I'm back from the garden-tool supplier. They build for a large manufacturer of cordless tools, who reopens the price every autumn. They want a **robotic lawn mower** for small family lawns: satellite guided, no boundary wire, running on the 20 V packs that owners already have. Volume is 20,000 a year.

**Given parts**
- Pack: 112 x 76 x 62 mm, 0.7 kg, 18 V nominal, 4.0 Ah. It slides in lengthwise and comes out by hand.
- Dock: it exists already. Its tongue is 2 mm thick, 40 mm wide and reaches 45 mm into the mower, with its top 77.2 to 78 mm above the ground. Two contact strips on top have their middles 24 mm apart and give 21 V, 2 A.

**Targets**
- At most 500 x 400 mm, and 230 mm high to pass under garden benches; at most 14 kg.
- 225 mm cut at 3,200 rpm. Cutting height at least from 35 to 50 mm, set from the phone.
- 1.2 hours on a charge at 55 W mean; at least 1 km/h; slopes of 20 degrees.
- IP45: it lives outside and gets hosed down.
- It must survive 200 N on the stop button, 300 N against the nose, and 9 N m at a wheel caught on a root.
- EN 50636-2-107, with the blades at rest within 2 seconds of a stop. It should notice people and toys before it touches them.

**Price:** 240 euros ex works, without pack and dock. They expect to be pushed below that in the second year, so every part that doesn't earn its place will come up in the talks.

**Our side:** we're a plastics moulder with final assembly. We can't weld large housings, and the line works by hand with electric screwdrivers, so keep the screw sizes for plastics to two.

The designer's answer:

**Where the width goes**

I start with the climb, at the 14 kg limit. On 20 degrees the slope pulls with 14 x 9.81 x sin 20° = 47 N. I add 13 N for rolling in grass, a tenth of the wheel load. On wheels of 84 mm radius that is 60 x 0.084 / 2 = 2.5 N m each, if two wheels drive. Four driven wheels would grip better, but they need two more gearmotors, and the price won't bear those. So two large wheels drive at the rear and two casters carry the nose.

Each wheel gets a bought 42 mm brushless gearmotor, 150:1, rated at 4.5 N m and 9 N m at peak. At 35 rpm the mower does 35 x π x 0.168 = 18.5 m/min, or 1.1 km/h.

The pack weighs 0.7 kg and belongs low and near the axle. If it lay on top of the gearmotors, it would reach 105 + 4 + 62 = 171 mm. Boards, lid and roof need another 80 mm, which makes 251 mm and breaks the height limit. So it slides in from the rear between the motors. Half the width is then 38 mm of pack, 9.5 mm of gap and wall, 90 mm of gearmotor, and 42.5 mm for the wheel and its cover: 360 mm in all.

Mount, wheel, tyre and cover are the same on both sides, so one tool serves each. The mount is die cast, and its spigot, gearbox seat, bearing bore and seal bore are turned in one chucking so that they share an axis. A 12 mm shaft with flats 9 mm apart would press a plastic wheel with about 63 MPa at 9 N m. A sintered hexagon hub, 48 mm across, brings that down to about 3.5 MPa.

**One dry room**

I could seal the outer skin, but its seam is long and curved, and display, button and nose all pierce it. Instead the skin only sheds water. Inside it stands a sealed tub with a flat rim, a 3 mm silicone ring and a lid. We can't weld it, and service wants it open anyway, so fourteen screws hold the lid.

The tub is moulded in PP-GF30 with 4 mm walls. It carries motor seats, screw towers, rod sockets and seats for the casters' bushes in one shot; a cast tub would need machining at many of these. The lid is die-cast aluminium, because it is also the heat sink. Ribs reach down to thermal pads on the drives' transistors and on the camera's computer, so there is no fan and no separate cooler. How hot the boards get under a sunlit roof has still to be worked out.

The metal lid would blind a satellite antenna under it. The antenna therefore sits on top, on an 80 x 110 mm steel ground plane, beneath a plastic roof. A mast would see more sky, but above the 201 mm crown only 29 mm are left, and it would catch on branches.

No lead passes the lid. Six sealed sockets in the side walls serve everything outside but the pack, which has a sealed terminal block, and the shell lifts off once its screws and plugs are undone. The battery well is walled off from the dry room and its floor falls toward the mouth. Each wheel shaft has a lip seal and each mount an O-ring.

Shell, lower body and bumper are ASA, which stands sun. Their walls are about 3.5 mm, with draft all round.

**A cutter that moves up and down**

One fixed steel bar would hit a stone with its full inertia. I use a moulded disc with three small blades that swing on shoulder screws at 88 mm radius. Each weighs about 2.6 g and pulls with 0.0026 x 335² x 0.095 = 28 N. The motor drives the disc directly: 0.21 N m at 3,200 rpm is 70 W.

The height is set from the phone, so it needs a motor. The blade motor hangs in an aluminium cup that slides on two 8 mm rods and is lifted by an 8 x 2 lead screw. For 100 N the screw needs 100 x 3.5 x tan 14° = 87 N mm. Through gears of 18 and 36 teeth that asks 44 N mm of a motor that gives 100. The thread locks itself, so nothing holds the height but friction.

The screw pushes 47 mm ahead of the rods, on guides 28 mm long. They would jam only at a friction above 28 / (2 x 47) = 0.3, and oiled bronze stays well below that. A rubber bellows closes the gap to the tub, and the blade motor's lead hangs in a loop for the 30 mm stroke.

A shield goes up and down with the blades. Its rim reaches 3 mm below them and stays 4 mm from a swinging tip. In front it is combed so that grass enters standing, and two wide gaps let the caster wheels swing.

**What touches the mower**

A camera and two ultrasonic sensors look ahead. If they miss something, the bumper moves back 12 mm on four posts and magnets report it. Its two springs rise from 15 to 73 N and take 44 N x 0.012 m = 0.5 J. The mower brings 0.5 x 12.5 x 0.31² = 0.6 J, so a blow at full speed just reaches the stops.

The stop button presses two switches in series, which drop the relay that feeds all drives. At 200 N its flange lands on a tray under the roof panel. Gussets keep the tray's ears at about 18 MPa.

Behind the nose two bronze leaves wait for the dock's tongue. It lifts them by 1.4 to 2.2 mm, with 3.6 to 5.6 N.

When someone lifts the nose, springs push the casters 4 mm down and sensors see it. The springs must stay weaker than the nose's load, so that a steep climb isn't taken for a lift. By the pieces' masses, 10.6 kg or 104 N have their centre about 80 mm ahead of the axle and 103 mm up. With 274 mm between the axles, the two casters then carry 104 x (80 x cos 20° - 103 x sin 20°) / 274 = 15 N on 20 degrees. If the mower climbs askew, I reckon with about 5 N on the upper one. Springs with a free length of 28 mm push with 3.8 N each, and still with 2.5 N at the end of the drop. With 24 mm only 1.3 N would be left there, and a dirty bush could hold the caster up.

**Building and opening it**

Bushes, sockets, bellows and drives go into the tub first, then lead screw, rods, cutter and the bridge that holds them. Boards and inner leads follow, then seal and lid, and here the tub can be leak tested. Bumper, contacts, casters, lower body, nose and shell come next; shield, disc, wheels and battery last. Screws that form their thread in plastic come in two sizes, 4.2 x 13 and 2.9 x 9.5, which keeps the line's limit. Blades and wheels come off without opening the dry room.

**Against the brief**

- Size: met, 453 x 360 x 208 mm over latch, wheel covers and stop button, within 500 x 400 x 230.
- Mass: met, 10.6 kg by the pieces and 12.5 kg as design mass, of 14.
- Pack: met, 76 x 62 mm in a well of at least 78 x 64. Dock: not shown. The tongue takes 75.2 to 78 mm above the ground, the throat 75 to 78.2, and mouldings and tyres scatter by more than the 0.2 mm left. The throat must grow, or the funnel be shown to guide the nose.
- Cut: met, 225 mm at 3,200 rpm. Height: the range is met, 30 to 60 mm for 35 to 50.
- Phone and satellite guidance: not shown. The model has no radio yet for the phone or for the receiver's correction data. One must be added outside the metal lid, and reception under the roof tested.
- Run time: met with a new pack, 72 Wh / 55 W = 1.3 h. Once the pack has lost 8% of its capacity, it is missed. Pack and 55 W are given, so we ask the buyer: may the 1.2 hours count for a new pack only?
- Speed: met, 1.1 km/h against 1.
- Slope: the torque is there, 2.5 of 4.5 N m. Grip on wet grass is to be tested. Standing still on it is missed: there is no holding brake, and shorted windings only slow a roll. So that a stopped mower can't roll into someone, both gearmotors need a spring-applied brake that holds 47 x 0.084 / 2 = 2.0 N m at the wheel without current. It costs money and probably width: only 4.5 mm are free between each motor and the battery well, and the width limit leaves 20 mm a side. Its length has to be settled with the gearmotor's maker, and the current that keeps it open must fit within the 55 W. The model that follows has neither these brakes nor the closer shield named below, and both hold up its release, as do the dock's throat, the missing radio and the missing tilt sensor.
- IP45: to be tested.
- 200 N on the button: the tray holds by calculation, with 18 MPa of about 40 in ABS; the whole stack is to be tested.
- 300 N on the nose: the rear posts see about 6 MPa, or 12 if a blow on one corner loads only one; the bumper itself is to be tested.
- 9 N m at a wheel: shaft flats and hexagon hold, with 63 MPa of about 170 in the hub and 3.5 of about 70 in the wheel; the tyre's grip on its rim is to be tested.
- 2-second stop and noticing people: to be tested.
- Standard: missed as long as the front of the shield is so open, though the blade tips run 95 mm behind the nose. Its gaps must become so narrow that no probe reaches a blade, which lets in less grass. The two wide ones can't close yet, because a swinging caster wheel comes 2 mm inside the rim's circle. A new place or size for the casters has to be worked out, and the width of the gaps tried with the probes and in grass. The rest of the standard is to be tested.
- Price: not costed; pieces, brakes and line time must be priced at 20,000 a year against the 240 euros. Two driven wheels, equal parts left and right, the moulded tub and the lid as heat sink serve it.

One trade-off stays. The cut ends 67 mm inside the mower's width, so a strip remains along walls. Lift sensing is still open. It lives between a weak spring and a steep slope, so it needs careful setting. A missed lift leaves hands near running blades, so the caster springs use 3.8 of the 5 N that a steep climb leaves them. Lifts are to be tested on a slope and with dirt in the bushes. A lift by the tail leaves the casters standing on the ground, so they don't drop and nothing sees it. That needs a tilt sensor, which the model lacks.

design.py (build123d, millimetres) builds the pieces and their assembly, and ends with product, the parts list, where each made piece names the folder of its shop programs. Its other words: bodies: what moves as one, the first standing still; joins: how the copies of a body hold; joints: a tree, each at 0 in the pose drawn; stops: copies that meet at the end of a range; couples: gears, screws, belts and cables; followers: pushed along until they touch; rolls: how it runs on the floor; springs: their two ends; cables: drawn only; order: each copy with the way it comes from, and how far; show: about six seconds of the product at work; along: threaded on before the wire is fixed; slings: cloth or cord fast to two bodies; yearly: how many are made in a year; spec: the ratings, loads, sizes and flows of such a product; drives: what moves each axis. Part 1 of 4:

FILE: design.py
"""Robotic lawn mower: 20 V, satellite guided, 225 mm cut."""
import math
from functools import cache

from build123d import *

# X points forward, Y to the left, Z up; the origin lies on the ground under the middle of the rear axle.
# Outlines are lists of corners (x, y, radius); those of symmetric pieces give the left half, from the front to the rear.

SIDES = (1, -1)  # left, right
UP = (Align.CENTER, Align.CENTER, Align.MIN)
CUT, KEEP = Mode.SUBTRACT, Mode.INTERSECT


def pairs(*spots):
    """Each spot on the left, and its twin on the right."""
    return [(x, s * y, *rest) for x, y, *rest in spots for s in SIDES]


# ================================================================ Sizes
# Thread-forming screws for plastics: 4.2 x 13 in the housing, 2.9 x 9.5 on boards and trim
pilot, clear, boss_d, bite = 3.3, 4.7, 8.4, 11
small_pilot, small_clear, small_boss_d, small_bite = 2.3, 3.3, 6, 9
pitches = {3: 0.5, 4: 0.7, 6: 1}  # ISO metric coarse
grip = 0.06  # of a bought or steel part pressed into a moulding; each is also knurled or shut in
magnet_seat, stem_magnet_seat = 5.3, 4.2  # for 5 and 4 mm discs and their glue
peg_d, peg_hole, hall_peg, contact_peg = 2.4, 2.7, -5.5, -6.5  # pegs clock the parts that have one screw
shut_off = 3.5  # the lean, in degrees, of an edge along which the halves of a mould slide onto each other
blend = 0.5  # the radius in a moulding's inside corners, as a share of its wall

# ---- Outer skin
wall, seam = 3.6, 0.6
cove_r = 3  # inside the folds of the skin
body_half, skirt_z, shoulder_z, deck_z, belt_z = 173, 39, 96, 112, 140
body_plan = [(354, 0, 900), (350, 96, 60), (272, body_half, 95), (-69, body_half, 5), (-71, 126, 20), (-84, 96, 25)]  # at the shoulder
deck_plan = [(326, 0, 600), (322, 72, 30), (262, 134, 60), (-30, 136, 4), (-33, 110, 10), (-45, 90, 15)]  # where the deck meets nose and cheeks
brow_z = 168
nose_foot = [(329.5, 0, 480), (324, 69, 30), (226, 165, 0), (-120, 260, 0)]  # at deck_z
nose_brow = [(342.5, 0, 480), (336.5, 69, 30), (240, 168, 0), (-120, 260, 0)]  # at brow_z
roof_rows = {  # x: control points (y, z) of the half section, from the crown outward
    -100: [(0, 160), (45, 158), (78, 153), (95, 152), (112, 152), (140, 148), (195, 138)],
    -50: [(0, 177), (45, 176), (78, 169), (95, 171), (112, 182), (140, 177), (195, 170)],
    0: [(0, 187), (45, 186), (78, 181), (95, 183), (112, 190), (140, 187), (195, 182)],
    50: [(0, 194), (45, 193), (78, 189), (95, 188), (112, 189), (140, 183), (195, 171)],
    100: [(0, 198), (45, 197), (78, 194), (97, 190), (120, 183), (150, 172), (198, 140)],
    150: [(0, 201), (45, 200), (78, 197), (99, 191), (125, 180), (150, 150), (190, 95)],
    200: [(0, 201), (45, 200), (78, 197), (100, 189), (122, 172), (136, 140), (160, 95)],
    250: [(0, 195), (45, 194), (76, 190), (100, 180), (119, 168), (125, 138), (141, 95)],
    300: [(0, 183), (42, 182), (72, 177), (97, 167), (114, 159), (115, 134), (124, 95)],
    350: [(0, 165), (40, 164), (66, 161), (88, 155), (104, 149), (104, 127), (110, 95)],
}
waist_rows = [  # the hollow in each flank, from below: on the wheel arch, at its root, in the front corner, past the cheek
    [(152, 195, 85), (158, 150, 85), (206, 136, 85), (290, 186, 85)],
    [(114, 195, 108), (138, 131, 113), (204, 120, 113), (290, 168, 113)],
    [(89, 195, 139), (117, 114, 140), (202, 108, 140), (290, 152, 140)],
    [(63, 195, 161), (98, 101, 163), (202, 99, 163), (290, 141, 163)],
    [(31, 195, 178), (77, 91, 182), (203, 91, 182), (290, 135, 182)],
    [(-5, 195, 193), (50, 84, 197), (204, 84, 197), (290, 130, 197)],
    [(-40, 195, 210), (20, 78, 210), (205, 78, 210), (290, 125, 210)],
]
waist_root, waist_corner = 48, 18  # lengths of the two blends
pod_rows = [(90, 244, 181), (deck_z, 228, 152), (belt_z, 206, 122), (168, 194, 92)]  # side pod: z, front, half width
pod_r = 12
arch_x, arch_z, arch_r, well_y = 3, 73, 104.5, 128
rear_seam_z = 128
plinth_plan = [(328.5, 0, 480), (323, 69, 30), (270, 121, 2), (236, 121, 0)]
nose_z = 121  # underside of the nose pieces
scoop_z, scoop_back, scoop_top_z = 100, 299, 128
scoop_floor = [(372, 0, 0), (372, 38, 0), (scoop_back + 5, 62, 8)]
scoop_rim = [(372, 0, 0), (372, 52, 0), (scoop_back, 82, 8)]
deck_opening = [(292, 0, 0), (292, 26, 4), (284, 34, 4), (284, 62, 12), (268, 84, 12), (263, 116, 6), (214, 122, 30), (0, 122, 0)]
cell_size, cell_rib, cell_deep = 28, 2.1, 5  # honeycomb under the hood
rain_pocket, rain_z, rain_at = (-100, -9, 80, 111), 167, (-38, 94)

# ---- Roof panel, keypad and stop button
panel_plan, panel_t = [(202, 0, 400), (197, 68, 32), (-79, 71, 18)], 3
panel_screws, panel_boss = pairs((-35, 58), (45, 58), (178, 54)), 11
keypad_plan, keypad_t = [(22, 0, 0), (22, 34, 5), (34, 44, 4), (34, 56, 4), (-58, 50, 14)], 0.6
keys, key_d = [(-40, y) for y in (-32, -16, 0, 16, 32)], 10
lcd_x, lcd_size, window_x, window_size, window_t = -2, (30, 62, 5), 0, (24, 58), 1.4
tape_w, tape_t, tape_groove, tape_loop = 4, 2, 1.05, (50, 94, 9)  # the seal round the display, squeezed by a third
stop_x, stop_size, stop_top, stop_travel = 101, (27, 68), 208, 2.5
stop_seat_z, stop_collar_z, stop_wall = 190, 201, 2.2
tray_z, tray_t, tray_ear_z, tray_screw_y = 175, 2.5, 184, 49
stop_spring_y, stop_switch_y, stop_switch, switch_stroke = 24, 8, (20, 6.4, 10), 3
stop_coil, stop_spring_free = (8, 0.7, 11), 35  # outside, wire, active coils
tail_y = -window_size[1] / 2 - 5.5  # where the keypad's flat tail goes through the panel
case_size, case_z, case_t, case_rim, case_screws = (64, 96), (156.4, 168.6), 2.2, 3.8, pairs((-31, 30), (47, 30))  # the display board's cover
case_gasket_t, case_gasket_gap, relief_size = 2, 1.35, 8
case_seat, case_reach = 1.5, 10  # the rear screws stand on raised seats, as the roof is low over them; each hole ends this far above its screw's head
case_heads = [(x, y, case_z[1] - case_t - (case_seat if x < 0 else 0)) for x, y in case_screws]
switch_z = tray_z + tray_t
stop_spring_fitted = stop_top - stop_wall - 0.3 - switch_z

# ---- Nose
nose_wall, surround_top = 3, 165.3  # the top is flat under the hood for the gate
brow_half, brow_foot, brow_t = 24, 155, 1.3  # the raised field over the camera
fascia_edge = [(0, 162, 400), (brow_half, 161.6, 1), (brow_half + 2, 159.3, 1), (60, 157.5, 12), (78.5, 125, 5), (79, 116, 0)]  # seen from the front: y, z, radius
sonar_y, sonar_z, sonar_d, sonar_x, sonar_floor = 104, 141, 17, 296, 288
sonar_housing = (18, 264, 277.7)  # its driver and amplifier: diameter, rear, front
lamp_y, lamp_z, lamp_size, camera_z, ring_d, camera_d = 43, 145, (41, 11), 142, 21, 13
flute_pitch, flute_w = 2.6, 1.2  # three flutes in each lamp window
lens_x, nose_board_x, lug_t, lens_feet = 323, 315, 3, [(y, 136.5) for y in (-51, -22, 22, 51)]
lens_blend = 1  # a lead-in in the fascia's collars clears it
camera_gland = (camera_d + 2.4, 2.2)  # for an O-ring 13 x 1.5
fascia_screws, surround_screws = pairs((289, 48.5)), pairs((277, 90))

# ---- Bumper and comb
bumper_plan = [(367.5, 0, 1000), (361, 103, 60), (283, 179.5, 100), (208, 179.5, 12), (194, 168.5, 6), (178, 165, 3), (120, 163, 0)]  # at the lower edge
bumper_z0, bumper_z1, bumper_rear, bumper_tail, bumper_travel, bumper_wall = 35, 86, 180, 177.3, 12, 3.5
bumper_inner = [(314, 0, 0), (314, 86, 6), (317, 100, 10), (307, 121, 20), (282, 137, 10), (262, 130, 10), (228, 130, 2), (227, 140.5, 3), (207, 140.5, 3), (206, 130, 2),  # a notch passes the sensor's boss
                (188, 130, 3), (187, 156, 3), (177, 161, 0), (177, 200, 0), (100, 200, 0)]
comb_top, comb_rear, comb_ledge, strip_h, strip_flare = 73, 301, 3.2, 3.5, (262, 6.5)  # the side strip widens from this x to this height at the comb
comb_heel = bumper_z0 + strip_flare[1]
ledge_blend, fin_blend = 1.8, 1.2  # behind the comb's wall
teeth, tooth_pitch, tooth_t, tooth_deep, gap_top, middle_gap_top, gap_r = 18, 15.2, 3.2, 17, 53, 47, 4
mouth_half, mouth_top, mouth_back, throat_z = 35, 90, 345, (75, 78.2)  # the throat passes a tongue 2 thick
comb_screws, strip_screws = pairs((346, 61), (318, 121)), pairs((243, 165))
bumper_guides, guide_d, guide_play, guide_washer_d = pairs((214, 156), (324, 74)), 8, (1, 4.6), 20  # sideways play of the rear and the front pair
bumper_coil, spring_fitted, spring_free = (10, 1.2, 11), 34, 37  # the two take 0.5 J over the travel
spring_x, spring_y, spring_z, finger_t = 222, 141, 92, 5
guide_z = bumper_z1 - bumper_wall - 0.2
bump_sensors, bumper_magnets = pairs((210.5, 136)), pairs((194.5, 136))  # a knock draws the magnet from under its sensor
contacts, contact_z, contact_w, contact_t, contact_tab = pairs((296, 12)), 78, 10, 0.5, (4.8, 20)
contact_legs, contact_bends, contact_r = (11, 19, 9, 5), (-12, 49), 1.5  # tail, root, dip and lead-in, whose tip stands over the throat's roof and lifts clear of the bumper

# ---- Chassis, all of it
tub_wall, tub_z, floor_z, rim_z, rim_t, step_x, nook_x = 4, 38, 87, 120, 4, 42, 36.2
floor_top, wing_top, tower_roof = floor_z + tub_wall, floor_z + 3.5, 3.4
tub_half, tub_rear = 100, -70
tub_plan = [(262, 0, 0), (262, 52, 16), (212, tub_half, 24), (tub_rear, tub_half, 10)]  # outside, at the rim
rim_w, haunch, channel_w, wing_x = 14, 7, 15, 110
tub_blend, well_blend, root_blend = blend * tub_wall, 1.5, 1.2  # between its walls, round the battery's well, and at the roots of ribs and bosses
bulkheads = [(-29, 108), (0, 58), (27.5, 108)]  # x and top; they brace the walls that carry the drives
channel_webs = [((114, 99), 90), ((156, 99), 90), ((199, 99), 90), ((245, 67), 46), ((261, 10), 0)]  # root and direction
wing_plan = [(325, 0, 0), (325, 58, 3), (345, 60, 3), (344.5, 93, 50), (270, 167, 90), (wing_x, 167, 4)]
seal_d, groove_w, groove_deep = 3, 3.7, 2.3
lid_t, lid_z, dome_z, fin_h, fin_x, fin_ys = 4.2, 155, 175.5, 11, (5, 90), (57, 65, 73, 81, 89)
inner_fin_xs, short_fin_xs = (-58, -48, 6, 17), (-38.5, -29, -19.5, -10)  # the short ones lie between the two wheel drives' heat ribs
dome_foot = [(257, 0, 0), (257, 50, 16), (216, 89, 24), (97, 89, 12)]
dome_top = [(254, 0, 0), (254, 48, 16), (214, 83, 24), (124, 83, 12)]
lid_screws = pairs((-78, 80), (-57, 108), (47, 108), (128, 108), (184, 108), (243, 81.3), (270, 26))
lid_notch = [(189, 115), (197.5, 104.8), (232, 104.8), (232, 115)]  # it lets the lid lift out past the lower body
shell_screws, shell_seat_z, tower_d = pairs((-48, 123), (70, 123), (252, 104)), 145, 15
body_screws, body_seat_z = pairs((132, 146), (178, 152), (278, 126)), 94
vent_at, vent_d = (70, 35), 12  # clear of the lid's fins, so that its barb opens under the plate
socket_z, socket_out, outlet_reach = 102, 25, 14  # sealed sockets in the side walls; their angled plugs turn the lead this far out, and are this long
socket_gasket = (1.2, 0.95)  # free and fitted
sockets = {  # x, side, thread, and the lead's direction, from the front upward
    "display": (57, 1, 8, 90), "nose": (100, 1, 8, 0), "stop": (57, -1, 8, 90), "camera": (84, -1, 8, 50), "charge": (100, -1, 8, 0), "antenna": (84, 1, 6.35, 90),
}
antenna_x, plane_z, plane_size, plane_t, plane_screws = 168, 178.5, (80, 110), 1, pairs((135, 47), (201, 47))

# ---- Drive; along the axle from the middle of the mower
wheel_r, tyre_y, tyre_w, lugs, lug_h = 84, 138, 34, 24, 5
axle_z = wheel_r
rim_r, wheel_wall, wheel_web, wheel_blend, spokes = 74, 4, 19, 1, 12
wheel_hub, hex_flats, hex_top, hex_neck, catch_r, catch_z, catch_angle = (15, 29), 48, 25, 20, 68.8, 23.5, 15
hex_chamfer, hex_land = 1, 0.15  # the hub's lead-in clears the radius in the wheel's pocket
cover_r, cover_top, cover_wall, bar_angle = 72.5, 42, 2.8, 50
motor_d, motor_y, gear_y, gear_face, gear_ratio = 42, 47.5, 87.5, 137.5, 150
gear_circle, gear_pilot, shaft_d, shaft_flats = 35, 25, 12, 9  # 42 mm planetary gearbox face: 4 x M4
mount_y, mount_t, mount_size, spigot_d, mount_wall_y, mount_end = 111, 4.5, (80, 61), 50.8, 142, 152
mount_screws = pairs((32, 21), (-32, 21))
pilot_y, wheel_bearing, wheel_bearing_y = 140, (12, 21, 5), 140.2  # the end of the gearbox's pilot shuts in a 6801 bearing
shoulder_y, shoulder_bore, lip_seal_y, lip_seal_w = wheel_bearing_y + wheel_bearing[2], 18.5, 147, 4  # a sleeve reaches the inner ring through the shoulder; the seal goes in after it, from outside

# ---- Cutter, with heights from the blades' underside, and its fixed height drive, with heights from the ground
cutter_x, cut_height, cut_range, cut_r = 158, 45, (30, 60), 112.5
blade_size, blade_hole, blade_bevel, pivot_r = (35, 18, 0.6), 6.4, 20, 88
blade_shoulder, blade_screw_head, blade_screw_length = (6, 1.2), (10, 2.5), 6
blade_reach = round(math.sqrt(cut_r**2 - (blade_size[1] / 2 - 1) ** 2) - pivot_r, 1)
disc_r, disc_z, disc_t, disc_crown, disc_circle = 98, 1, 3.5, 7, 30
insert_hole, insert_length, insert_flange = 5.6, 8, (8, 1)
hub_d, hub_neck, hub_z, blade_shaft_d = 42, 16, (6.5, 10.5, 17.5, 21), 8
hub_set_z, hub_set_r = 14, 12
cup_r, cup_z, cup_floor, cup_flange, cup_wall = 42.3, 21.5, 25, (82, 86), 3.2
blade_motor, blade_motor_circle, blade_motor_pilot = (57, 55), 38, 22
shield_r, shield_t, shield_rim, shield_wall, shield_screw_r, shield_bore, lock_hole_r = 120.9, 4, -3, 3.2, 35.5, 52, 52
shield_gaps, shield_gap_top = [(2.5, 13.5), (18.5, 29.5), (34.5, 45.5), (50.5, 90)], 12  # the grass enters between these y
gasket_d, gasket_t = 49, 1
rod_r, rod_angle, rod_d, rod_z, sleeve_z, bush_d = 68, 70, 8, (85, 165), (66, 94), 12  # the rods stand between weight and lead screw, which keeps the bushes from jamming
bush_length, bush_slot = 12, (rod_d + 0.9, rod_d + 0.08)
collar_r, collar_top, collar_bead, neck_r, cuff_h = 48.6, 97, 0.25, 42.5, 4.4  # the bellows' cuffs lie behind the collar's bead and in the cup's groove
bellows_t, bellows_crest, bellows_root, tie_size = 1, 58.4, 42.8, (3.6, 1.2)
screw_x, screw_lead, nut_screw_y = 70, 2, 8  # Tr8 x 2 lead screw
lead_bearing, lead_bearing_z, upper_journal = (5, 16, 5), (91, 157), 4.97  # 625; the upper one slips onto the screw
module, pinion_teeth, gear_teeth, gear_z, gear_w = 1, 18, 36, 165, 5
height_motor_y, height_motor, height_motor_holes, height_shaft_d = -module * (pinion_teeth + gear_teeth) / 2, (25, 56), 17, 4
bridge_z, bridge_t, bridge_screws = 157, 3.5, pairs((-24, 62), (62, 52))
bridge_plan = [(86, 0, 0), (86, 40, 10), (68, 61, 8), (23, 76, 10), (-32, 70, 7), (-32, 53, 5), (22, 34, 14), (46, 14, 14)]
home_sensor, hall_reach = (43, 40), 15

# ---- Casters
casters, caster_r, caster_w, trail = pairs((286, 95)), 28, 22, 12
stem_d, stem_top, collar_z, clip_z, caster_drop, caster_axle_d = 8, 102, (67, 69), 96.5, 4, 6
caster_washer, caster_coil, caster_spring_free = (8.4, 24, 2), (22.4, 1.2, 6), 28  # it pushes a lifted caster down, and is too weak to raise the nose on the steepest climb
caster_seat_z = collar_z[1] + caster_washer[2]
clip_groove, clip_t = 7, 0.9  # DIN 6799
fork_gap, fork_wall, fork_z = 12.6, 3.4, 58.5
lift_sensors, lift_sensor_z = [(x, y - math.copysign(hall_reach, y)) for x, y in casters], 103

# ---- Battery bay
pack_x, pack_half, pack_z, pack_shoulder, rail_half, rail_x = (-81, 31), 38, (44, 106), 94, 28, -25
bay_half, bay_z, bay_face, hatch_gasket_t = 40, (41.5, 108), -79.5, 3
well_x, well_half, well_top, well_wall = 32, 43, 111, 3.6
hatch_x, hatch_t, hinge_at, hinge_z, hatch_open, hatch_stop = -81.5, 3, (-80.5, 53), (48, 60, 90, 102), 164.5, (-83.5, 80)
latch_at, latch_t, latch_spring, latch_bore, latch_r = (-60, 76), 3, 1, 6.7, 11.5
terminal_x, terminal_z, terminal_size, terminal_neck, terminal_screw_y = (15.5, 31), 101, (42, 11), (17, 5.4), 14

# ---- Boards: place, size, holes, and connectors (kind, x, y, angle) in the board's own frame
board_t = 1.6
main_at, main_size, main_holes = (-4, 0, 115), (116, 164), pairs((-48, 76), (51, 74.5))
board_props = pairs((31, 8), (6, 22), (-28, 38))  # on the battery's well; the lid's thermal pads press the main board onto them
nav_at, nav_size, nav_holes = (79, 0, 98), (40, 124), pairs((-15, 57), (15, 57))
display_at, display_size, display_holes = (8, 0, 167), (60, 92), pairs((-25, 40), (25, 40))
nose_board_size, nose_board_z, nose_board_holes, camera_slot = (132, 24), 144, [(16, 7), (-16, 7)], 5
vision_at, vision_size = (0, -20), (30, 30, 3)  # the camera's computer, on the navigation board
fet_reach, fet_h, fet_row = 17.5, 0.9, (40, 5)  # each drive's six MOSFETs stand in a row, this far behind its plug
pad_t, pad_gap, vision_pad = 2, 1.5, 20  # thermal pads between these and the lid's ribs
connectors = {  # length, depth, mated height
    "power": (10.2, 5.2, 18), "charge": (11.8, 8.5, 16), "motor": (12.9, 7.4, 17), **{f"{n}": (2 * n + 1.9, 4.5, 8) for n in range(2, 7)},
    **{f"{n} large": (2.5 * n + 2.4, 5.75, 9.8) for n in (4, 5)}, **{f"{n} flat": (2 * n + 1.9, 9.6, 4.8) for n in (3, 5)}, **{f"{n} sealed": (2 * n + 3, 7.2, 24) for n in (3, 4)}, "coax": (3.9, 3.9, 6),
}
main_plugs = {  # no two signal plugs have the same series and number of ways
    "battery": ("power", 52, -22, 90), "thermistor": ("2", 53, -7, 90), "charge": ("charge", 52, -36, 90), "blade": ("motor", 50, 12, 90), "left": ("motor", -24, 68, 0), "right": ("motor", -24, -68, 0),
    "height": ("6", 53, -63, 90), "stop": ("4", 53, -49, 90), "nav": ("5", 53, 33, 90), "display": ("5 large", 53, 49, 90), "home": ("3", 53, 64, 90), "nose": ("4 large", 42, 69, 90),
}
nav_plugs = {"link": ("5", -15, 33, 90), "camera": ("4", 4, -46, 0), "antenna": ("coax", 3.5, 36, 0)}
display_plugs = {"link": ("5 flat", 24, 16, 90), "rain": ("3 flat", -12, 40, 0)}
nose_plugs = {"link": ("4 sealed", 36, 6, 0), **{f"{what} {side}": (f"{ways} sealed", s * x, y, 0) for side, s in (("left", 1), ("right", -1)) for what, ways, x, y in (("sonar", 4, 58, 6), ("lift", 3, 59, -6), ("bump", 3, 40, -6))}}


# ================================================================ Drawing aids
def tan(degrees):
    return math.tan(math.radians(degrees))


def polar(r, degrees):
    return r * math.cos(math.radians(degrees)), r * math.sin(math.radians(degrees))


def both(half):
    """A whole outline from its left half."""
    return [c for c in half if c[1] or c[2]] + [(x, -y, r) for x, y, r in reversed(half) if y]


def rect(x0, x1, y0, y1, r=0):
    x0, x1, y0, y1 = *sorted((x0, x1)), *sorted((y0, y1))
    return [(x1, y0, r), (x1, y1, r), (x0, y1, r), (x0, y0, r)]


def pad(x, y, length, width, r=0):
    return rect(x - length / 2, x + length / 2, y - width / 2, y + width / 2, r)


def turns(corners):
    """Each corner with its radius and the directions that lead in and out."""
    points = [Vector(c[0], c[1]) for c in corners]
    for k, (p, c) in enumerate(zip(points, corners)):
        yield p, c[2] if len(c) > 2 else 0, (p - points[k - 1]).normalized(), (points[(k + 1) % len(points)] - p).normalized()


def inset(corners, d):
    """An outline moved inward by d."""
    hand, out = math.copysign(1, sum(a[0] * b[1] - a[1] * b[0] for a, b in zip(corners, corners[1:] + corners[:1]))), []
    for p, r, a, b in turns(corners):
        q = p + Vector(0, 0, hand).cross(a + b) * (d / (1 + a.dot(b)))
        out.append((q.X, q.Y, r and max(r - math.copysign(1, hand * a.cross(b).Z) * d, 0.3)))
    return out


def outline(corners, z=0):
    """A closed wire with rounded corners."""
    spans, edges, up = [], [], Vector(0, 0, z)
    for p, r, a, b in turns(corners):
        half = math.radians(a.get_angle(b)) / 2
        spans.append((p + up - a * r * math.tan(half), [p + up + (b - a).normalized() * r * (1 / math.cos(half) - 1)] if r else [], p + up + b * r * math.tan(half), b))
    for (start, middle, end, way), following in zip(spans, spans[1:] + spans[:1]):
        assert (following[0] - end).dot(way) > 0.01, f"corner radii overlap at {end}"
        edges += [Edge.make_three_point_arc(start, m, end) for m in middle] + [Edge.make_line(end, following[0])]
    return Wire(edges)


def stack(*levels):
    """Straight walls through outlines (corners, z)."""
    return Solid.make_loft([outline(corners, z) for corners, z in levels], ruled=True)


def drafted(corners, z0, z1, draft=1.0):
    """An outline at z0, drawn to z1 with its walls leaning in by the draft."""
    if not draft:
        return Solid.extrude(Face(outline(corners, z0)), (0, 0, z1 - z0))
    return stack((corners, z0), (inset(corners, abs(z1 - z0) * tan(draft)), z1))


def across(profile, y0=-260, y1=260):
    """A side profile (x, z, radius) drawn from y0 to y1."""
    return Plane.XZ * drafted(profile, -y0, -y1, 0)


def along(profile, x0, x1, draft=0.0):
    """A front profile (y, z, radius) drawn from x0 to x1."""
    return Plane.YZ * drafted(profile, x0, x1, draft)


def turned(*profile):
    """A profile (r, z, radius) revolved about Z."""
    return Solid.revolve(Plane.XZ * Face(outline(list(profile))), 360, Axis.Z)


def post(d, z0, z1, draft=1.0):
    """A round post, d across at z0, that narrows toward z1."""
    return turned((0, z0), (d / 2, z0), (d / 2 - abs(z1 - z0) * tan(draft), z1), (0, z1))


def pin(d, z0, z1):
    return post(d, z0, z1, 0)


def boss(d, tip, root):
    """A boss, d across at its tip."""
    return post(d, tip, root, -1)


def pilot_hole(d, mouth, end):
    """A cored hole for a thread-forming screw, with its lead-in."""
    way = math.copysign(1, end - mouth)
    return turned((0, mouth - way), (d / 2 + 0.4, mouth - way), (d / 2 + 0.4, mouth), (d / 2, mouth + 0.6 * way), (d / 2 - min(abs(end - mouth) * tan(0.6), 0.4), end), (0, end))


def tapped_hole(d, mouth, end):
    """A blind metric thread, with the tap drill's run-out and point."""
    way, core = math.copysign(1, end - mouth), (d - pitches[d]) / 2
    floor = end + way * 3 * pitches[d]
    return turned((0, mouth), (d / 2, mouth), (d / 2, end), (core, end), (core, floor), (0, floor + way * core / tan(70)))


def hexagon(flats):
    return [(*polar(flats / math.sqrt(3), a), flats / 24) for a in range(0, 360, 60)]


def rib(a, b, root, tip, t=2.2, draft=0.7):
    """A rib from a to b, t thick at its root."""
    a, b = Vector(a), Vector(b)
    n = Vector(0, 0, 1).cross((b - a).normalized()) * (t / 2)
    return drafted([(p.X, p.Y) for p in (a - n, b - n, b + n, a + n)], root, tip, draft)


def edges_at(shape, level, axis=Axis.Z):
    """The edges that lie at one level along the axis."""
    return [e for e in shape.edges() if all(abs((e @ t).dot(axis.direction) - level) < 0.01 for t in (0, 0.3, 0.7, 1))]


def rounded(shape, r, level, axis=Axis.Z):
    """A shape with its edges at that level rounded."""
    return shape.fillet(r, edges_at(shape, level, axis))


def creases(shape, inside, where=lambda middle: True, least=20):
    """The sharp edges of a solid, its inside corners or its outside ones, picked by their middles."""
    normals = {}
    for face in shape.faces():
        for edge in face.edges():
            if where(edge @ 0.5):
                normals.setdefault(edge, []).append(face.normal_at(edge @ 0.5))
    return [e for e, n in normals.items() if n[0].get_angle(n[-1]) > least and shape.is_inside(e @ 0.5 + (n[0] - n[-1]) * 0.1) == inside]


def cove(room, edge, radius):
    """A fillet between two free-form faces. It is let into both, and runs out at its ends and where the fold is flat."""
    faces, count, sections = [face for face in room.faces() if edge in face.edges()], max(math.ceil(edge.length / 4), 10), []
    for k in range(count + 1):
        point = edge @ (k / count)
        a, b = (face.normal_at(point) for face in faces)
        r, mitre = radius if 0 < k < count and a.get_angle(b) > 35 else radius / 8, (a + b) / (1 + a.dot(b))
        centre = point - mitre * (r - 0.1)
        back = [centre + b * r, centre + b * (r + 1), point + mitre, centre + a * (r + 1), centre + a * r]
        sections.append(Wire([Edge.make_three_point_arc(back[-1], centre + mitre.normalized() * r, back[0]), *map(Edge.make_line, back, back[1:])]))
    return Solid.make_loft(sections)


def coved(room, where, radius=cove_r):
    """The room inside a moulding, with its long folds rounded."""
    with BuildPart() as p:
        add(room)
        add([cove(room, edge, radius) for edge in creases(room, False, where, 40) if edge.length > 5 * radius], mode=CUT)
    return p.part


def roots(shape, level, axis=Axis.Z):
    """The rings in which round bosses meet a flat face."""
    return [e for e in edges_at(shape, level, axis) if e.is_closed]


def at(spots, *shapes):
    """Copies of the shapes at each spot."""
    return [Pos(*spot) * shape for spot in spots for shape in shapes]


def twins(*shapes):
    return [*shapes, *(shape.mirror(Plane.XZ) for shape in shapes)]


def axle(s):
    """The frame of the drive on that side: Z outward along the axle, Y up."""
    return Plane((0, 0, axle_z), x_dir=(-s, 0, 0), z_dir=(0, s, 0)).location


def ahead(y, z, x=0):
    """A frame whose Z points forward."""
    return Plane((x, y, z), x_dir=(0, 1, 0), z_dir=(1, 0, 0)).location


def sunk(net, depth, fixed):
    """A net of control points moved by depth along its normals; its first and last rows stay square to the axis `fixed`."""
    def way(line, k):
        steps = [(line[i + 1] - line[i]).normalized() for i in (k - 1, k) if 0 <= i < len(line) - 1]
        return (steps[0] + steps[-1]) / 2

    out = []
    for i, row in enumerate(net):
        out.append([])
        for j, p in enumerate(row):
            u, v = way([r[j] for r in net], i), way(row, j)
            n = u.cross(v).normalized()
            n *= math.copysign(1, n.Z)
            if i in (0, len(net) - 1):
                n = (n - fixed * n.dot(fixed)) / (1 - n.dot(fixed) ** 2)
            out[-1].append(p - n * depth / math.sqrt(v.length))
    return out


def faired(points, degree, *back):
    """A smooth curve on control points, closed by straight lines through `back`."""
    spans = len(points) - degree
    ends = [points[-1], *back, points[0]]
    curve = Edge.make_bspline(points, [0] * degree + list(range(spans + 1)) + [spans] * degree, degree)
    return Wire([curve, *(Edge.make_line(a, b) for a, b in zip(ends, ends[1:]))])


# ================================================================ The skin; each body lies `depth` under the outer face
@cache
def roof(depth):
    """Roof, hood, cheeks and the tops of the wheel arches."""
    net = [[Vector(x, -y, z) for y, z in row[:0:-1]] + [Vector(x, y, z) for y, z in row] for x, row in roof_rows.items()]
    return Solid.make_loft([faired(row, 3, Vector(row[0].X, row[-1].Y, 20), Vector(row[0].X, row[0].Y, 20)) for row in sunk(net, depth, Vector(1, 0, 0))])


def under_roof(drop):
    return Pos(0, 0, -drop) * roof(0)


def height(shape, x, y):
    """The highest point of a shape over (x, y)."""
    return round(max(point.Z for point, _ in shape.find_intersection_points(Axis((x, y, 0), (0, 0, 1)))), 1)


@cache
def roof_z(x, y):
    return height(roof(0), x, abs(y))


@cache
def waists(depth):
    rings = []
    for a, b, c, e in sunk([[Vector(p) for p in row] for row in waist_rows], depth, Vector(0, 0, 1)):
        near = lambda p, q, d: p + (q - p).normalized() * min(d, 0.45 * (q - p).length)
        points = [a, near(b, a, waist_root), b, near(b, c, waist_root), near(c, b, waist_corner), c, near(c, e, waist_corner), e]
        rings.append(faired(points, 2, Vector(e.X, 230, e.Z), Vector(a.X, 230, a.Z)))
    return twins(Solid.make_loft(rings))


@cache
def flanks(depth):
    """The upright wall all round."""
    return Solid.extrude_taper(Face(outline(inset(both(body_plan), depth - (shoulder_z - 25) * tan(1)), 25)), (0, 0, 190), 1)


@cache
def nose(depth):
    """All that lies behind the nose, which leans forward."""
    level = lambda z: [tuple(f + (b - f) * (z - deck_z) / (brow_z - deck_z) for f, b in zip(*pair)) for pair in zip(nose_foot, nose_brow)]
    return stack(*((inset(both(level(z)), depth), z) for z in (100, 205)))


def pod(depth):
    return stack(*((rect(70, x - 0.8 * depth, 0.72 * depth - y, y - 0.72 * depth, pod_r - depth / 2), z - 0.66 * depth) for z, x, y in pod_rows))


@cache
def skin(depth):
    with BuildPart() as p:
        add(roof(depth))
        add(waists(depth), mode=CUT)
        add(pod(depth))
        add(flanks(depth), mode=KEEP)
    return p.part


def arches(grow=0.0):
    """The wheel arches, open below."""
    r = arch_r + grow
    with BuildPart() as p:
        with BuildSketch(Plane.XZ):
            with BuildLine():
                bow = CenterArc((arch_x, arch_z), r, 3, 174)
                Polyline(bow @ 1, (arch_x - r - 4, 0), (arch_x + r + 4, 0), bow @ 0)
            make_face()
        extrude(amount=-260)
        add(along([(well_y - 8 - grow, -5), (270, -5), (270, 200), (well_y + 3 - grow, 200)], -200, 200), mode=KEEP)
    return twins(p.part)


def under_shell(grow=0.0):
    """All that lies under the shell's lower edge: it runs along the belt, down the front of the pods and over the deck."""
    (z0, x0, _), (z1, x1, _) = pod_rows[1:3]
    edge = [(-200, 0), (500, 0), (500, z0 + seam), (x0 + 0.4, z0 + seam), (x1 + 0.6, z1 + 0.3), (40, z1 + 0.3), (20, rear_seam_z), (-200, rear_seam_z)]
    return across(inset(edge, -grow))


@cache
def shell_form(depth):
    """The shell as a solid, with the panel's recess and the two pockets beside it."""
    with BuildPart() as recess:
        add(drafted(inset(both(panel_plan), -0.4 - depth), 150, 215, -1))
        add(under_roof(panel_t + 0.3 + 0.85 * depth), mode=CUT)
    with BuildPart() as p:
        add(skin(depth))
        add(recess.part, mode=CUT)
        add(twins(rounded(drafted(inset(rect(*rain_pocket, 6), -depth), rain_z - depth, 200, -8), blend * wall + depth, rain_z - depth)), mode=CUT)
    return p.part


def stop_plan(grow):
    return pad(stop_x, 0, stop_size[0] + 2 * grow, stop_size[1] + 2 * grow, 8 + grow)


def honeycomb():
    cells = [(226 + k * cell_size * math.sqrt(3) / 2, (j + k % 2 / 2) * cell_size) for k in range(4) for j in range(-1 - k % 2, 2)]
    with BuildPart() as p:
        add(at(cells, drafted(hexagon(cell_size + cell_rib + 0.3), 200, 160, 0.6)))
        add(at(cells, drafted(hexagon(cell_size - cell_rib - 0.3), 200, 160, -0.6)), mode=CUT)
        add(under_roof(wall + cell_deep), mode=CUT)
    return p.part


def tape_ring(width):
    """It runs round the display and stands on the floor of its groove."""
    loop = pad(lcd_x, 0, *tape_loop)
    return drafted(inset(loop, -width / 2), 160, 200, 0) - drafted(inset(loop, width / 2), 160, 200, 0) - under_roof(panel_t + 0.3 + tape_groove)


def case_plan(grow):
    return pad(display_at[0], 0, case_size[0] + 2 * grow, case_size[1] + 2 * grow, 4 + grow)


def make_shell():
    with BuildPart() as room:
        add(coved(shell_form(wall), lambda m: (abs(m.Y) > rain_pocket[2] or m.X < -75) and m.X < 300 and m.Z > deck_z))  # along waists, wheel arches, pockets and the rear
        add(honeycomb(), mode=CUT)
        add(at(shell_screws, boss(boss_d, shell_seat_z, 200)), mode=CUT)
        add([Pos(x, y) * boss(small_boss_d + 5.5, roof_z(x, y) - panel_boss - 2.5, 205) for x, y in panel_screws], mode=CUT)
        add([Pos(display_at[0] + x, y) * boss(small_boss_d, display_at[2] + board_t, 200) for x, y in display_holes], mode=CUT)
        frame_z = case_z[1] + case_gasket_gap  # a frame round the display board, which its cover seals against
        add([drafted(case_plan(2.6), frame_z, 200, -0.6) - drafted(case_plan(0.4), frame_z, 200, 0.6), *at(case_screws, boss(small_boss_d, case_z[1], 200))], mode=CUT)
    with BuildPart() as p:
        add(shell_form(0))
        add(room.part, mode=CUT)
        add(nose(0), mode=KEEP)
        add(arches(), mode=CUT)
        add(under_shell(), mode=CUT)
        # under the panel: windows for the display, the keypad's tail and the stop button, and seats for its bosses
        add([drafted(pad(lcd_x, 0, lcd_size[0] + 4, lcd_size[1] + 11, 3), 165, 200), drafted(pad(stop_x, 0, 46, 2 * tray_screw_y + 18, 8), 180, 205)], mode=CUT)
        add([Pos(x, y) * boss(small_boss_d + 0.8, roof_z(x, y) - panel_boss, 205) for x, y in panel_screws], mode=CUT)
        add(at(panel_screws, pin(small_clear, 155, 200)), mode=CUT)
        add(tape_ring(tape_w + 1), mode=CUT)
        add([Pos(x, y) * pilot_hole(pilot, shell_seat_z, height(skin(0), x, y) - wall - 1.5) for x, y in shell_screws], mode=CUT)
        add([Pos(display_at[0] + x, y) * pilot_hole(small_pilot, display_at[2] + board_t, roof_z(display_at[0] + x, y) - panel_t - 2) for x, y in display_holes], mode=CUT)
        add([Pos(x, y) * pilot_hole(small_pilot, case_z[1], z + case_reach) for x, y, z in case_heads], mode=CUT)
        add(Pos(*rain_at) * pin(10, rain_z - 6, rain_z + 1), mode=CUT)
    return p.part


def relief_places():
    """Where the display board's two leads pass its cover's wall; X points outward."""
    (_, _, link_y, _), (_, rain_x, _, _), z = display_plugs["link"], display_plugs["rain"], case_z[1] - relief_size / 2
    return [Location((display_at[0] + case_size[0] / 2, link_y, z)), Location((display_at[0] + rain_x, case_size[1] / 2, z), (0, 0, 90))]


def relief_notch(grow, x0, x1):
    half = relief_size / 2
    return along([(0.5 - half - grow, -half - grow, 1), (half - 0.5 + grow, -half - grow, 1), (half + grow, half), (-half - grow, half)], x0, x1)


def make_display_cover():
    (floor, top), r = case_z, blend * case_t
    with BuildPart() as p:
        add([rounded(drafted(case_plan(case_t), top, floor), case_t + r, floor), drafted(case_plan(case_rim), top, top - case_t)])
        fillet(creases(p.part, True), r)
        add(twins(drafted(rect(case_screws[0][0] - 4, case_screws[2][0] + 4, case_screws[0][1] - 5, case_screws[0][1] + 5, 4), top, top - case_t)))
        add(at(case_heads[:2], boss(small_boss_d, 0, case_t)))
        add(rounded(drafted(case_plan(0), top, floor + case_t), r, floor + case_t), mode=CUT)
        add([place * relief_notch(0, -1, case_rim + 1) for place in relief_places()], mode=CUT)
        add(at(case_screws, pin(small_clear, floor, top)), mode=CUT)
    return p.part


def make_display_gasket():
    with BuildPart() as p:
        add(drafted(case_plan(case_rim - 0.2), 0, case_gasket_t, 0))
        add(drafted(case_plan(-0.4), 0, case_gasket_t, 0), mode=CUT)
    return p.part


def scoop(depth):
    """The hollow in the deck under the nose."""
    hollow = stack((inset(both(scoop_floor), -depth), scoop_z - depth), (inset(both(scoop_rim), -depth), nose_z + 1))
    return hollow.fillet(blend * wall + depth, [e for e in edges_at(hollow, scoop_z - depth) if e.center().X < 360])


@cache
def lower_form(depth):
    """The lower body as a solid: deck, side pods, the fronts of the wheel arches and the plinth of the nose."""
    plan, top = both(body_plan), both(deck_plan)
    low = [(x + 0.3 * (x - u), y + 0.3 * (y - v), r) for (x, y, r), (u, v, _) in zip(plan, top)]
    drop = 1.06 * depth
    with BuildPart() as deck:
        add(flanks(depth))
        add(stack((low, 10), (low, shoulder_z - 0.3 * (deck_z - shoulder_z) - drop), (top, deck_z - drop)), mode=KEEP)
        fillet([e for e in deck.edges() if all(80 < v.Z < deck_z - drop - 2 for v in e.vertices())], max(5 - depth, 1.5))
    with BuildPart() as p:
        add(skin(depth))
        add(across(rect(60, 172, 20, 150)), mode=KEEP)
        add(pod(depth) & flanks(depth))
        add(deck.part)
        add(drafted(inset(both(plinth_plan), depth), deck_z - 10, nose_z - depth, 2))
        add(scoop(depth), mode=CUT)
    return p.part


def over_bumper(grow=0.0):
    """What the lower body leaves free below: its skirts end at the bumper, and a notch clears the bumper's hump."""
    return [across(inset([(-200, 0), (500, 0), (500, floor_z), (bumper_rear + 1, floor_z), (bumper_rear - 1, skirt_z), (-200, skirt_z)], -grow)),
            along(inset([(-62, 80), (62, 80), (44, 92.5), (-44, 92.5)], -grow), 336, 500)]


def lower_opening(grow=0.0):
    wide = inset(both(deck_opening), -grow)
    return stack((inset(wide, -1.5), 94), (wide, nose_z + 0.5), ([(x, y * 0.86, r) for x, y, r in wide], belt_z + 1))


def make_lower_body():
    with BuildPart() as room:
        add(coved(lower_form(wall), lambda m: (abs(m.Y) > 160 and floor_z < m.Z < belt_z) or (m.X > 250 and m.Z > deck_z)))  # along the flanks and under the plinth
        add(at(body_screws, boss(boss_d, body_seat_z, 125)), mode=CUT)
        add(at(fascia_screws + surround_screws, boss(small_boss_d, nose_z - small_bite - 1.5, nose_z)), mode=CUT)
    with BuildPart() as p:
        add(lower_form(0))
        add(room.part, mode=CUT)
        add(across(rect(-200, 500, belt_z - 0.3, 220)), mode=CUT)
        add(arches() + [across([(-200, 0), (arch_x + arch_r - 2, 0), (arch_x + arch_r - 8, 200), (-200, 200)], -well_y - 2, well_y + 2)], mode=CUT)
        add(over_bumper(), mode=CUT)
        add(lower_opening(), mode=CUT)
        add([Pos(x, y) * pilot_hole(pilot, body_seat_z, max(height(lower_form(0), x, y) - wall - 1, body_seat_z + 10.2)) for x, y in body_screws], mode=CUT)
        add(at(fascia_screws + surround_screws, pilot_hole(small_pilot, nose_z, nose_z - small_bite)), mode=CUT)
    return p.part


# ================================================================ Roof panel and stop button
def window_plan(grow):
    return pad(window_x, 0, window_size[0] + 2 * grow, window_size[1] + 2 * grow, 2 + grow)


def make_window():
    with BuildPart() as p:
        add(drafted(window_plan(2), 170, 200, 0))
        add(under_roof(keypad_t + 0.05), mode=KEEP)
        add(under_roof(keypad_t + window_t - 0.02), mode=CUT)
    return p.part


def make_panel():
    with BuildPart() as room:
        add(under_roof(panel_t))
        add([Pos(x, y) * boss(small_boss_d, roof_z(x, y) - panel_boss, 205) for x, y in panel_screws], mode=CUT)
        add(at(pairs((stop_x, tray_screw_y)), boss(small_boss_d, tray_ear_z, 205)), mode=CUT)
    with BuildPart() as field:
        add(drafted(inset(both(keypad_plan), -0.3), 160, 200, 0))
        add(under_roof(keypad_t), mode=CUT)
    with BuildPart() as p:
        add(drafted(both(panel_plan), 150, 215, 0.5))
        add(roof(0), mode=KEEP)
        add(room.part, mode=CUT)
        add(field.part, mode=CUT)
        add(stack((stop_plan(3), stop_seat_z), (stop_plan(3.4), stop_seat_z + 6), (stop_plan(2.8), stop_collar_z)))  # the button's collar
        add(drafted(stop_plan(0.6), stop_seat_z - 1, stop_top, 1), mode=CUT)
        add([drafted(window_plan(0), 170, 200, 0), drafted(window_plan(2.6), 170, 200, 0) - under_roof(keypad_t + window_t)], mode=CUT)
        add(drafted(pad(window_x, tail_y, 12, 2, 0.5), 170, 200, 0), mode=CUT)  # for the keypad's tail
        add([Pos(x, y) * pilot_hole(small_pilot, roof_z(x, y) - panel_boss, roof_z(x, y) - 2.2) for x, y in panel_screws], mode=CUT)
        add(at(pairs((stop_x, tray_screw_y)), pilot_hole(small_pilot, tray_ear_z, roof_z(stop_x, tray_screw_y) - 2.2)), mode=CUT)
    return p.part


def make_keypad():
    with BuildPart() as p:
        add(drafted(both(keypad_plan), 160, 200, 0))
        add(roof(0), mode=KEEP)
        add([Pos(x, y, roof_z(x, y) - 11) * Rot(90, 0, 0) * Solid.make_sphere(12) & Pos(x, y) * pin(key_d + 3, 170, 200) for x, y in keys])
        add(under_roof(keypad_t - 0.05), mode=CUT)
        add(drafted(window_plan(0), 160, 200, 0), mode=CUT)
    return p.part


def make_stop_button():
    ceiling = switch_z + stop_spring_fitted
    with BuildPart() as p:
        add(drafted(stop_plan(0.2), stop_seat_z - 2, stop_top, 2))
        fillet(p.edges().group_by(Axis.Z)[-1], 3.5)
        add(drafted(stop_plan(2.5), stop_seat_z - 2, stop_seat_z))
        fillet(creases(p.part, True), 0.4)  # what the collar leaves room for
        add(rounded(drafted(stop_plan(0.2 - stop_wall), stop_seat_z - 2, ceiling, 2), blend * stop_wall, ceiling), mode=CUT)
        with Locations(*pairs((stop_x, stop_spring_y))):
            add(boss(3.6, stop_top - 8, stop_top - 2))
        with Locations(*pairs((stop_x + 3, stop_switch_y))):  # they press the switches
            add(boss(3, tray_z + tray_t + stop_switch[2] + 3.5, stop_top - 2))
    return p.part


def make_stop_tray():
    floor = tray_z + tray_t
    with BuildPart() as p:
        add(drafted(stop_plan(2.6), stop_seat_z - 2 - stop_travel, tray_z))
        add(drafted(pad(stop_x, 0, 14, 2 * tray_screw_y + 10, 4), tray_ear_z, tray_ear_z - tray_t))
        slope = along([(30, tray_z + 0.4), (42, tray_z + 0.4), (tray_screw_y + 2, tray_ear_z - tray_t - 1), (tray_screw_y + 2, tray_ear_z), (30, tray_ear_z)], stop_x - 8, stop_x + 8)
        add(twins(*(rib((stop_x + s * 5.4, 33), (stop_x + s * 5.4, tray_screw_y + 1), tray_ear_z - 1, tray_z) & slope for s in SIDES)))  # gussets take a blow on the button
        add(drafted(stop_plan(0.2), stop_seat_z, floor), mode=CUT)
        with Locations(*pairs((stop_x, stop_spring_y))):
            add(boss(3.6, floor + 5, floor - 1))
        with Locations(*pairs((stop_x, stop_switch_y))):  # nests of the switches, and notches that pass their leads and drain the tray
            add(drafted(pad(0, 0, stop_switch[0] + 3.4, stop_switch[1] + 3.4), floor - 1, floor + 3))
            add(drafted(pad(0, 0, stop_switch[0] - grip, stop_switch[1] - grip), floor, floor + 4, 0), mode=CUT)
            add(along([(-2, floor), (2, floor), (3, 190), (-3, 190)], -22, -12), mode=CUT)
        add(at(pairs((stop_x, tray_screw_y)), pin(small_clear, tray_z, 190)), mode=CUT)
    return p.part


def coil(size, length):
    outside, wire, _ = size
    with BuildPart() as p:
        Cylinder(outside / 2, length, align=UP)
        Hole(outside / 2 - wire)
    return p.part


def make_stop_spring():
    return coil(stop_coil, stop_spring_fitted)


def make_bumper_spring():
    return coil(bumper_coil, spring_fitted)


def make_caster_spring():
    return coil(caster_coil, floor_z - caster_seat_z)


# ================================================================ Nose
def sonar_pockets(depth):
    floor = inset([(92, 130, 4), (124, 133, 6), (120, 150, 6), (92, 152, 4)], -depth)
    mouth = inset([(77, 126, 7), (132, 128, 6), (124, 155, 6), (70, 160, 7)], -depth)
    return twins(Plane.YZ * stack((floor, sonar_floor - depth), (mouth, 336)))


@cache
def surround_form(depth):
    with BuildPart() as p:
        add(nose(depth))
        add(sonar_pockets(depth), mode=CUT)
    return p.part


def fascia_outline(grow):
    return inset(fascia_edge + [(-y, z, r) for y, z, r in fascia_edge[:0:-1]], -grow)


def lug(x, y, front):
    """A level lug that runs back from `front`, with a slot for its screw that is open to the rear."""
    with BuildPart() as p:
        add(Plane.YZ * drafted(rect(y - 6, y + 6, nose_z, nose_z + lug_t), x + 3, x - 4, 0.6).fuse(drafted(rect(y - 6, y + 6, nose_z, nose_z + lug_t), x + 3, front, 0.6)))
        add(drafted([(x + small_clear / 2, y - small_clear / 2, 1.5), (x + small_clear / 2, y + small_clear / 2, 1.5), (x - 5, y + 1.8), (x - 5, y - 1.8)], nose_z - 1, nose_z + 5, 0), mode=CUT)
    return p.part


def make_surround():
    with BuildPart() as p:
        add(surround_form(0))
        add(surround_form(nose_wall), mode=CUT)
        add(roof(wall + 0.5), mode=KEEP)
        add(across([(250, nose_z), (350, nose_z + 1.2), (350, surround_top), (250, surround_top)]), mode=KEEP)
        add(along(fascia_outline(0.3), 290, 350, -1), mode=CUT)
        for s in SIDES:
            add(ahead(s * sonar_y, sonar_z) * boss(sonar_d + 4, sonar_x, sonar_floor - 10) - surround_form(nose_wall / 2))
            add(ahead(s * sonar_y, sonar_z) * post(sonar_d, sonar_x, sonar_floor - 12, 0.6), mode=CUT)
        add([lug(x, y, 315) & nose(nose_wall / 2) for x, y in surround_screws])
    return p.part


def throat(depth):
    """The fascia's share of the hollow under the nose. Its hidden face flares toward the front, so that the mould shuts on a slope."""
    arch = lambda half, top: inset([(-half - 22, 105, 0), (half + 22, 105, 0), (half, top, 12), (-half, top, 12)], -depth)
    return Plane.YZ * stack((arch(63, scoop_top_z - 2), scoop_back - depth), (arch(62 + depth, scoop_top_z + 2), 345))


@cache
def fascia_form(depth):
    with BuildPart() as p:
        add(nose(depth))
        add(throat(depth), mode=CUT)
    return p.part


def lamp_outline(s, grow):
    return pad(s * lamp_y, lamp_z, lamp_size[0] + 2 * grow, lamp_size[1] + 2 * grow, lamp_size[1] / 2 + grow - 0.2)


def make_fascia():
    with BuildPart() as room:
        add(fascia_form(nose_wall))
        add([ahead(y, nose_board_z + z) * boss(small_boss_d, nose_board_x + board_t, 345) for y, z in nose_board_holes], mode=CUT)
        add([along(lamp_outline(s, 2.3), lens_x, 345, -0.7) for s in SIDES] + [ahead(0, camera_z) * boss(ring_d + 4.4, lens_x, 345)], mode=CUT)  # collars that the lens bears on
        add([along(lamp_outline(s, lens_blend + 0.2), lens_x, lens_x + lens_blend, 45) for s in SIDES] + [ahead(0, camera_z) * post(ring_d + 2 * lens_blend + 0.6, lens_x, lens_x + lens_blend, 45) & fascia_form(nose_wall)])  # their lead-ins
    with BuildPart() as p:
        add([fascia_form(0), along(rect(-brow_half - 0.6, brow_half + 0.6, brow_foot, brow_z, 2), lens_x, 350, 2) & nose(-brow_t)])
        add(room.part, mode=CUT)
        add(along(fascia_outline(0), 290, 350, 1), mode=KEEP)
        add(across([(280, nose_z), (350, nose_z + 1.2), (350, 200), (280, 200)]), mode=KEEP)
        add([lug(x, y, scoop_back - 1) for x, y in fascia_screws])
        add([along(lamp_outline(s, 0.4), lens_x, 345, 1) for s in SIDES] + [ahead(0, camera_z) * post(ring_d + 0.8, lens_x, 345)], mode=CUT)
        add([ahead(y, nose_board_z + z) * pilot_hole(small_pilot, nose_board_x + board_t, 335) for y, z in nose_board_holes], mode=CUT)
    return p.part


def lamp_room(s):
    with BuildPart() as p:
        add(along(lamp_outline(s, -2.2), lens_x - 3, 345, 1))
        add(nose(2.4), mode=KEEP)
        fillet(creases(p.part, False, lambda m: m.X > lens_x), lens_blend)
    return p.part

def make_lamp_lens():
    """Both lamp windows and the ring round the camera, on one carrier that is bonded into the fascia."""
    with BuildPart() as p:
        add([along(lamp_outline(s, 0.1), lens_x, 345, 1) for s in SIDES] + [ahead(0, camera_z) * post(ring_d + 0.3, lens_x - 2, 345)])
        add(nose(-0.3), mode=KEEP)
        add([along(pad(s * lamp_y, lamp_z + k * flute_pitch, lamp_size[0] - 8, flute_w, 0.5), lens_x, 345) - nose(0.15) for s in SIDES for k in (-1, 0, 1)], mode=CUT)
        add([along(pad(0, lamp_z - 1.5, 2 * lamp_y + lamp_size[0] + 3, 19, 7), lens_x - 2, lens_x), ahead(0, camera_z) * pin(ring_d + 3, lens_x - 2, lens_x)])
        fillet(creases(p.part, True, lambda m: abs(m.X - lens_x) < 0.01), lens_blend)
        add([lamp_room(s) for s in SIDES] + [across(rect(300, 350, 100, camera_z - ring_d / 2 - 0.2))], mode=CUT)  # the carrier clears the fascia's throat
        add(ahead(0, camera_z) * post(camera_d + 0.9, lens_x - 3, 345), mode=CUT)
        add(ahead(0, camera_z) * pin(camera_gland[0], lens_x - 3, lens_x - 2 + camera_gland[1]), mode=CUT)
        add([ahead(y, nose_board_z + z) * pin(small_boss_d + 0.7, lens_x - 3, lens_x + 1) for y, z in nose_board_holes], mode=CUT)
        add([ahead(y, z) * boss(2.6, nose_board_x + board_t + 0.3, lens_x - 1) for y, z in lens_feet])  # feet
    return p.part


# ================================================================ Bumper and comb
def bumper_wall_form(depth, top):
    return Solid.extrude_taper(Face(outline(inset(both(bumper_plan), depth - 10 * tan(0.8)), bumper_z0 - 10)), (0, 0, top - bumper_z0 + 10), 0.8)


@cache
def bumper_form(depth):
    with BuildPart() as hump:  # over the charging mouth
        add(along(inset([(-76.5, 70), (76.5, 70), (41, 91.5), (-41, 91.5)], 0.85 * depth), 330, 380))
        add(across(inset([(332, 70), (366.5, 70), (363.5, 91.6), (341, 91.6 + 1)], 0.85 * depth)), mode=KEEP)
        add(bumper_wall_form(depth + 1, 95), mode=KEEP)
    with BuildPart() as p:
        add(bumper_wall_form(depth, bumper_z1 - depth))
        fillet(p.edges().group_by(Axis.Z)[-1].filter_by(lambda e: e.center().X > 130), max(3.5 - depth, 0.8))
        add(hump.part)
    return p.part


def comb_field(grow):
    """The comb's share of the bumper's wall, seen from the side."""
    lean = (comb_top - comb_heel) * tan(shut_off)
    return across(inset([(100, 0), (420, 0), (420, comb_top), (comb_rear + lean, comb_top, 13), (comb_rear, comb_heel, 4), (strip_flare[0], bumper_z0 + strip_h), (100, bumper_z0 + strip_h)], -grow))


def leaning(x, z):
    """All that lies ahead of a shut-off through (x, z)."""
    return across([(x - z * tan(shut_off), 0), (420, 0), (420, 120), (x + (120 - z) * tan(shut_off), 120)])


def mouth_block(grow):
    """The outside of the charging mouth."""
    with BuildPart() as p:
        add(drafted(inset([(372, -mouth_half - 3.5), (372, mouth_half + 3.5), (mouth_back, 26.5), (mouth_back, -26.5)], -grow), comb_top - 1, 95, shut_off))
        add(across(inset([(330, 60), (375, 60), (375, mouth_top), (362, mouth_top), (359, 87.2), (330, 75.5)], -grow)), mode=KEEP)
    return p.part


def make_bumper():
    under = bumper_z1 - bumper_wall
    with BuildPart() as room:
        add(bumper_form(bumper_wall))
        add(at(comb_screws + strip_screws, boss(boss_d, comb_top, bumper_z1)), mode=CUT)
        add(twins(*(rib((x, y), (x + dx, y + dy), under + 1, z) for x, y, dx, dy, z in ((228, 168, 0, 14, 45), (262, 166, 3, 14, 45), (290, 154, 8, 12, 45)))), mode=CUT)
    with BuildPart() as p:
        add(bumper_form(0))
        add(room.part, mode=CUT)
        add(leaning(bumper_tail, bumper_z0), mode=KEEP)  # its ends lie behind the lower body's skirts
        add(comb_field(0.3), mode=CUT)
        add(mouth_block(0.3), mode=CUT)
        add(drafted(both(bumper_inner), 30, 95, -0.6), mode=CUT)
        with Locations(*pairs((spring_x + spring_fitted, spring_y))):  # fingers that the springs push; their ramps squeeze the springs as the bumper goes on
            add(stack((rect(0, finger_t, -4.4, 4.4), bumper_z1 - 1), (rect(0.08, finger_t - 0.1, -4.3, 4.3), spring_z + 1.5), (rect(finger_t - 1.4, finger_t - 0.2, -4.2, 4.2), spring_z + 5)))
        with BuildSketch(Plane.XY.offset(under - 1)):  # the rear slots centre it; the front ones let it swing to a knock on one corner
            slots, length = [(x + bumper_travel / 2, y) for x, y in bumper_guides], guide_d + bumper_travel
            with Locations(*slots[:2]):
                SlotOverall(length + 0.1, guide_d + guide_play[0])
            with Locations(*slots[2:]):
                RectangleRounded(length + 1.2, guide_d + guide_play[1], 3.5)
        extrude(amount=bumper_wall + 2, mode=CUT)
        add(at(comb_screws + strip_screws, pilot_hole(pilot, comb_top, bumper_z1 - 1.8)), mode=CUT)
        add(at(bumper_magnets, pin(magnet_seat, bumper_z1 - 2, bumper_z1 + 1)), mode=CUT)  # for magnets
    return p.part


def tooth_places():
    return [(k - (teeth - 1) / 2) * tooth_pitch for k in range(teeth)]


def mouth_way(x0=mouth_back - 1, x1=372):
    """The funnel that takes the dock's tongue."""
    (floor, top), run = throat_z, lambda x: x - mouth_back
    level = lambda x: [(y * (22 + run(x) * 0.48), z + run(x) * k, 1.1) for y, z, k in ((1, floor, -0.12), (1, top, 0.4), (-1, top, 0.4), (-1, floor, -0.12))]
    return Plane.YZ * stack((level(x0), x0), (level(x1), x1))


def make_comb():
    face = outline(both(bumper_plan))
    front = lambda y: max(v.X for v in face.intersect(Edge.make_line((0, y), (400, y))).vertices())
    places = tooth_places()
    with BuildPart() as room:
        add(bumper_wall_form(bumper_wall, comb_top - comb_ledge))
        fillet([e for e in edges_at(room.part, comb_top - comb_ledge) if e.center().X > 130], ledge_blend)
        for y in places:  # each tooth is a fin, cut back at its heel
            x = front(y) - tooth_deep
            add(drafted(rect(x, 380, y - tooth_t / 2 - 0.3, y + tooth_t / 2 + 0.3), comb_top, bumper_z0 - 1, 0.6) - across([(x - 2, 30), (x + 12, 30), (x + 10, bumper_z0), (x - 2, bumper_z0 + 5)]), mode=CUT)
        cheeks = [y + s * tooth_t / 2 for y in places for s in SIDES if abs(y) < bumper_plan[1][1] or s * y < 0]  # but for the outer ones on the corners
        fillet(creases(room.part, False, lambda m: m.X > comb_rear and m.Z > gap_top - 5 and any(abs(m.Y - y) < 0.5 for y in cheeks)), fin_blend)
    with BuildPart() as ledge:  # along the side strips
        add(bumper_wall_form(1, bumper_z0 + strip_h))
        add(bumper_wall_form(11, 60), mode=CUT)
        add([across(rect(0, bumper_rear + 8, 0, 60)), leaning(comb_rear + 0.5, comb_heel)], mode=CUT)
    with BuildPart() as p:
        add(bumper_wall_form(0, 95))
        add(comb_field(0), mode=KEEP)
        add(room.part, mode=CUT)
        add(at([(x + bumper_travel, y) for x, y in casters], post(2 * (caster_r + trail + 2.5), 30, comb_top - comb_ledge)), mode=CUT)  # the casters swing clear with the bumper pressed in
        add(drafted(inset(both(bumper_plan), 27), 60, 80, 0), mode=CUT)
        add(across([(100, 30), (bumper_rear - 2, 30), (bumper_rear - 1, bumper_z0 + 8), (comb_rear - 10, bumper_z0 + 8), (comb_rear - 10, 100), (100, 100)]), mode=CUT)
        add(ledge.part)
        add(at(strip_screws, post(tower_d - 0.5, bumper_z0, comb_top)))
        add(mouth_block(0) & bumper_wall_form(0, 95))
        add(across(rect(100, 400, 0, bumper_z0)), mode=CUT)
        edges = [places[0] - tooth_pitch - 2, *places, places[-1] + tooth_pitch + 2]
        for a, b in zip(edges, edges[1:]):
            top, half = middle_gap_top if abs(a + b) < 5 * tooth_pitch else gap_top, tooth_t / 2
            add(along([(a + half - 0.3, 30), (b - half + 0.3, 30), (b - half - 0.02, top, gap_r), (a + half + 0.02, top, gap_r)], 295, 380), mode=CUT)
        add(mouth_way(), mode=CUT)
        add(at(strip_screws, post(tower_d - 5.5, bumper_z0 - 1, comb_top - comb_ledge, 0.6)), mode=CUT)
        add(at(comb_screws + strip_screws, pin(clear, comb_top - 5, comb_top + 1)), mode=CUT)
    return p.part
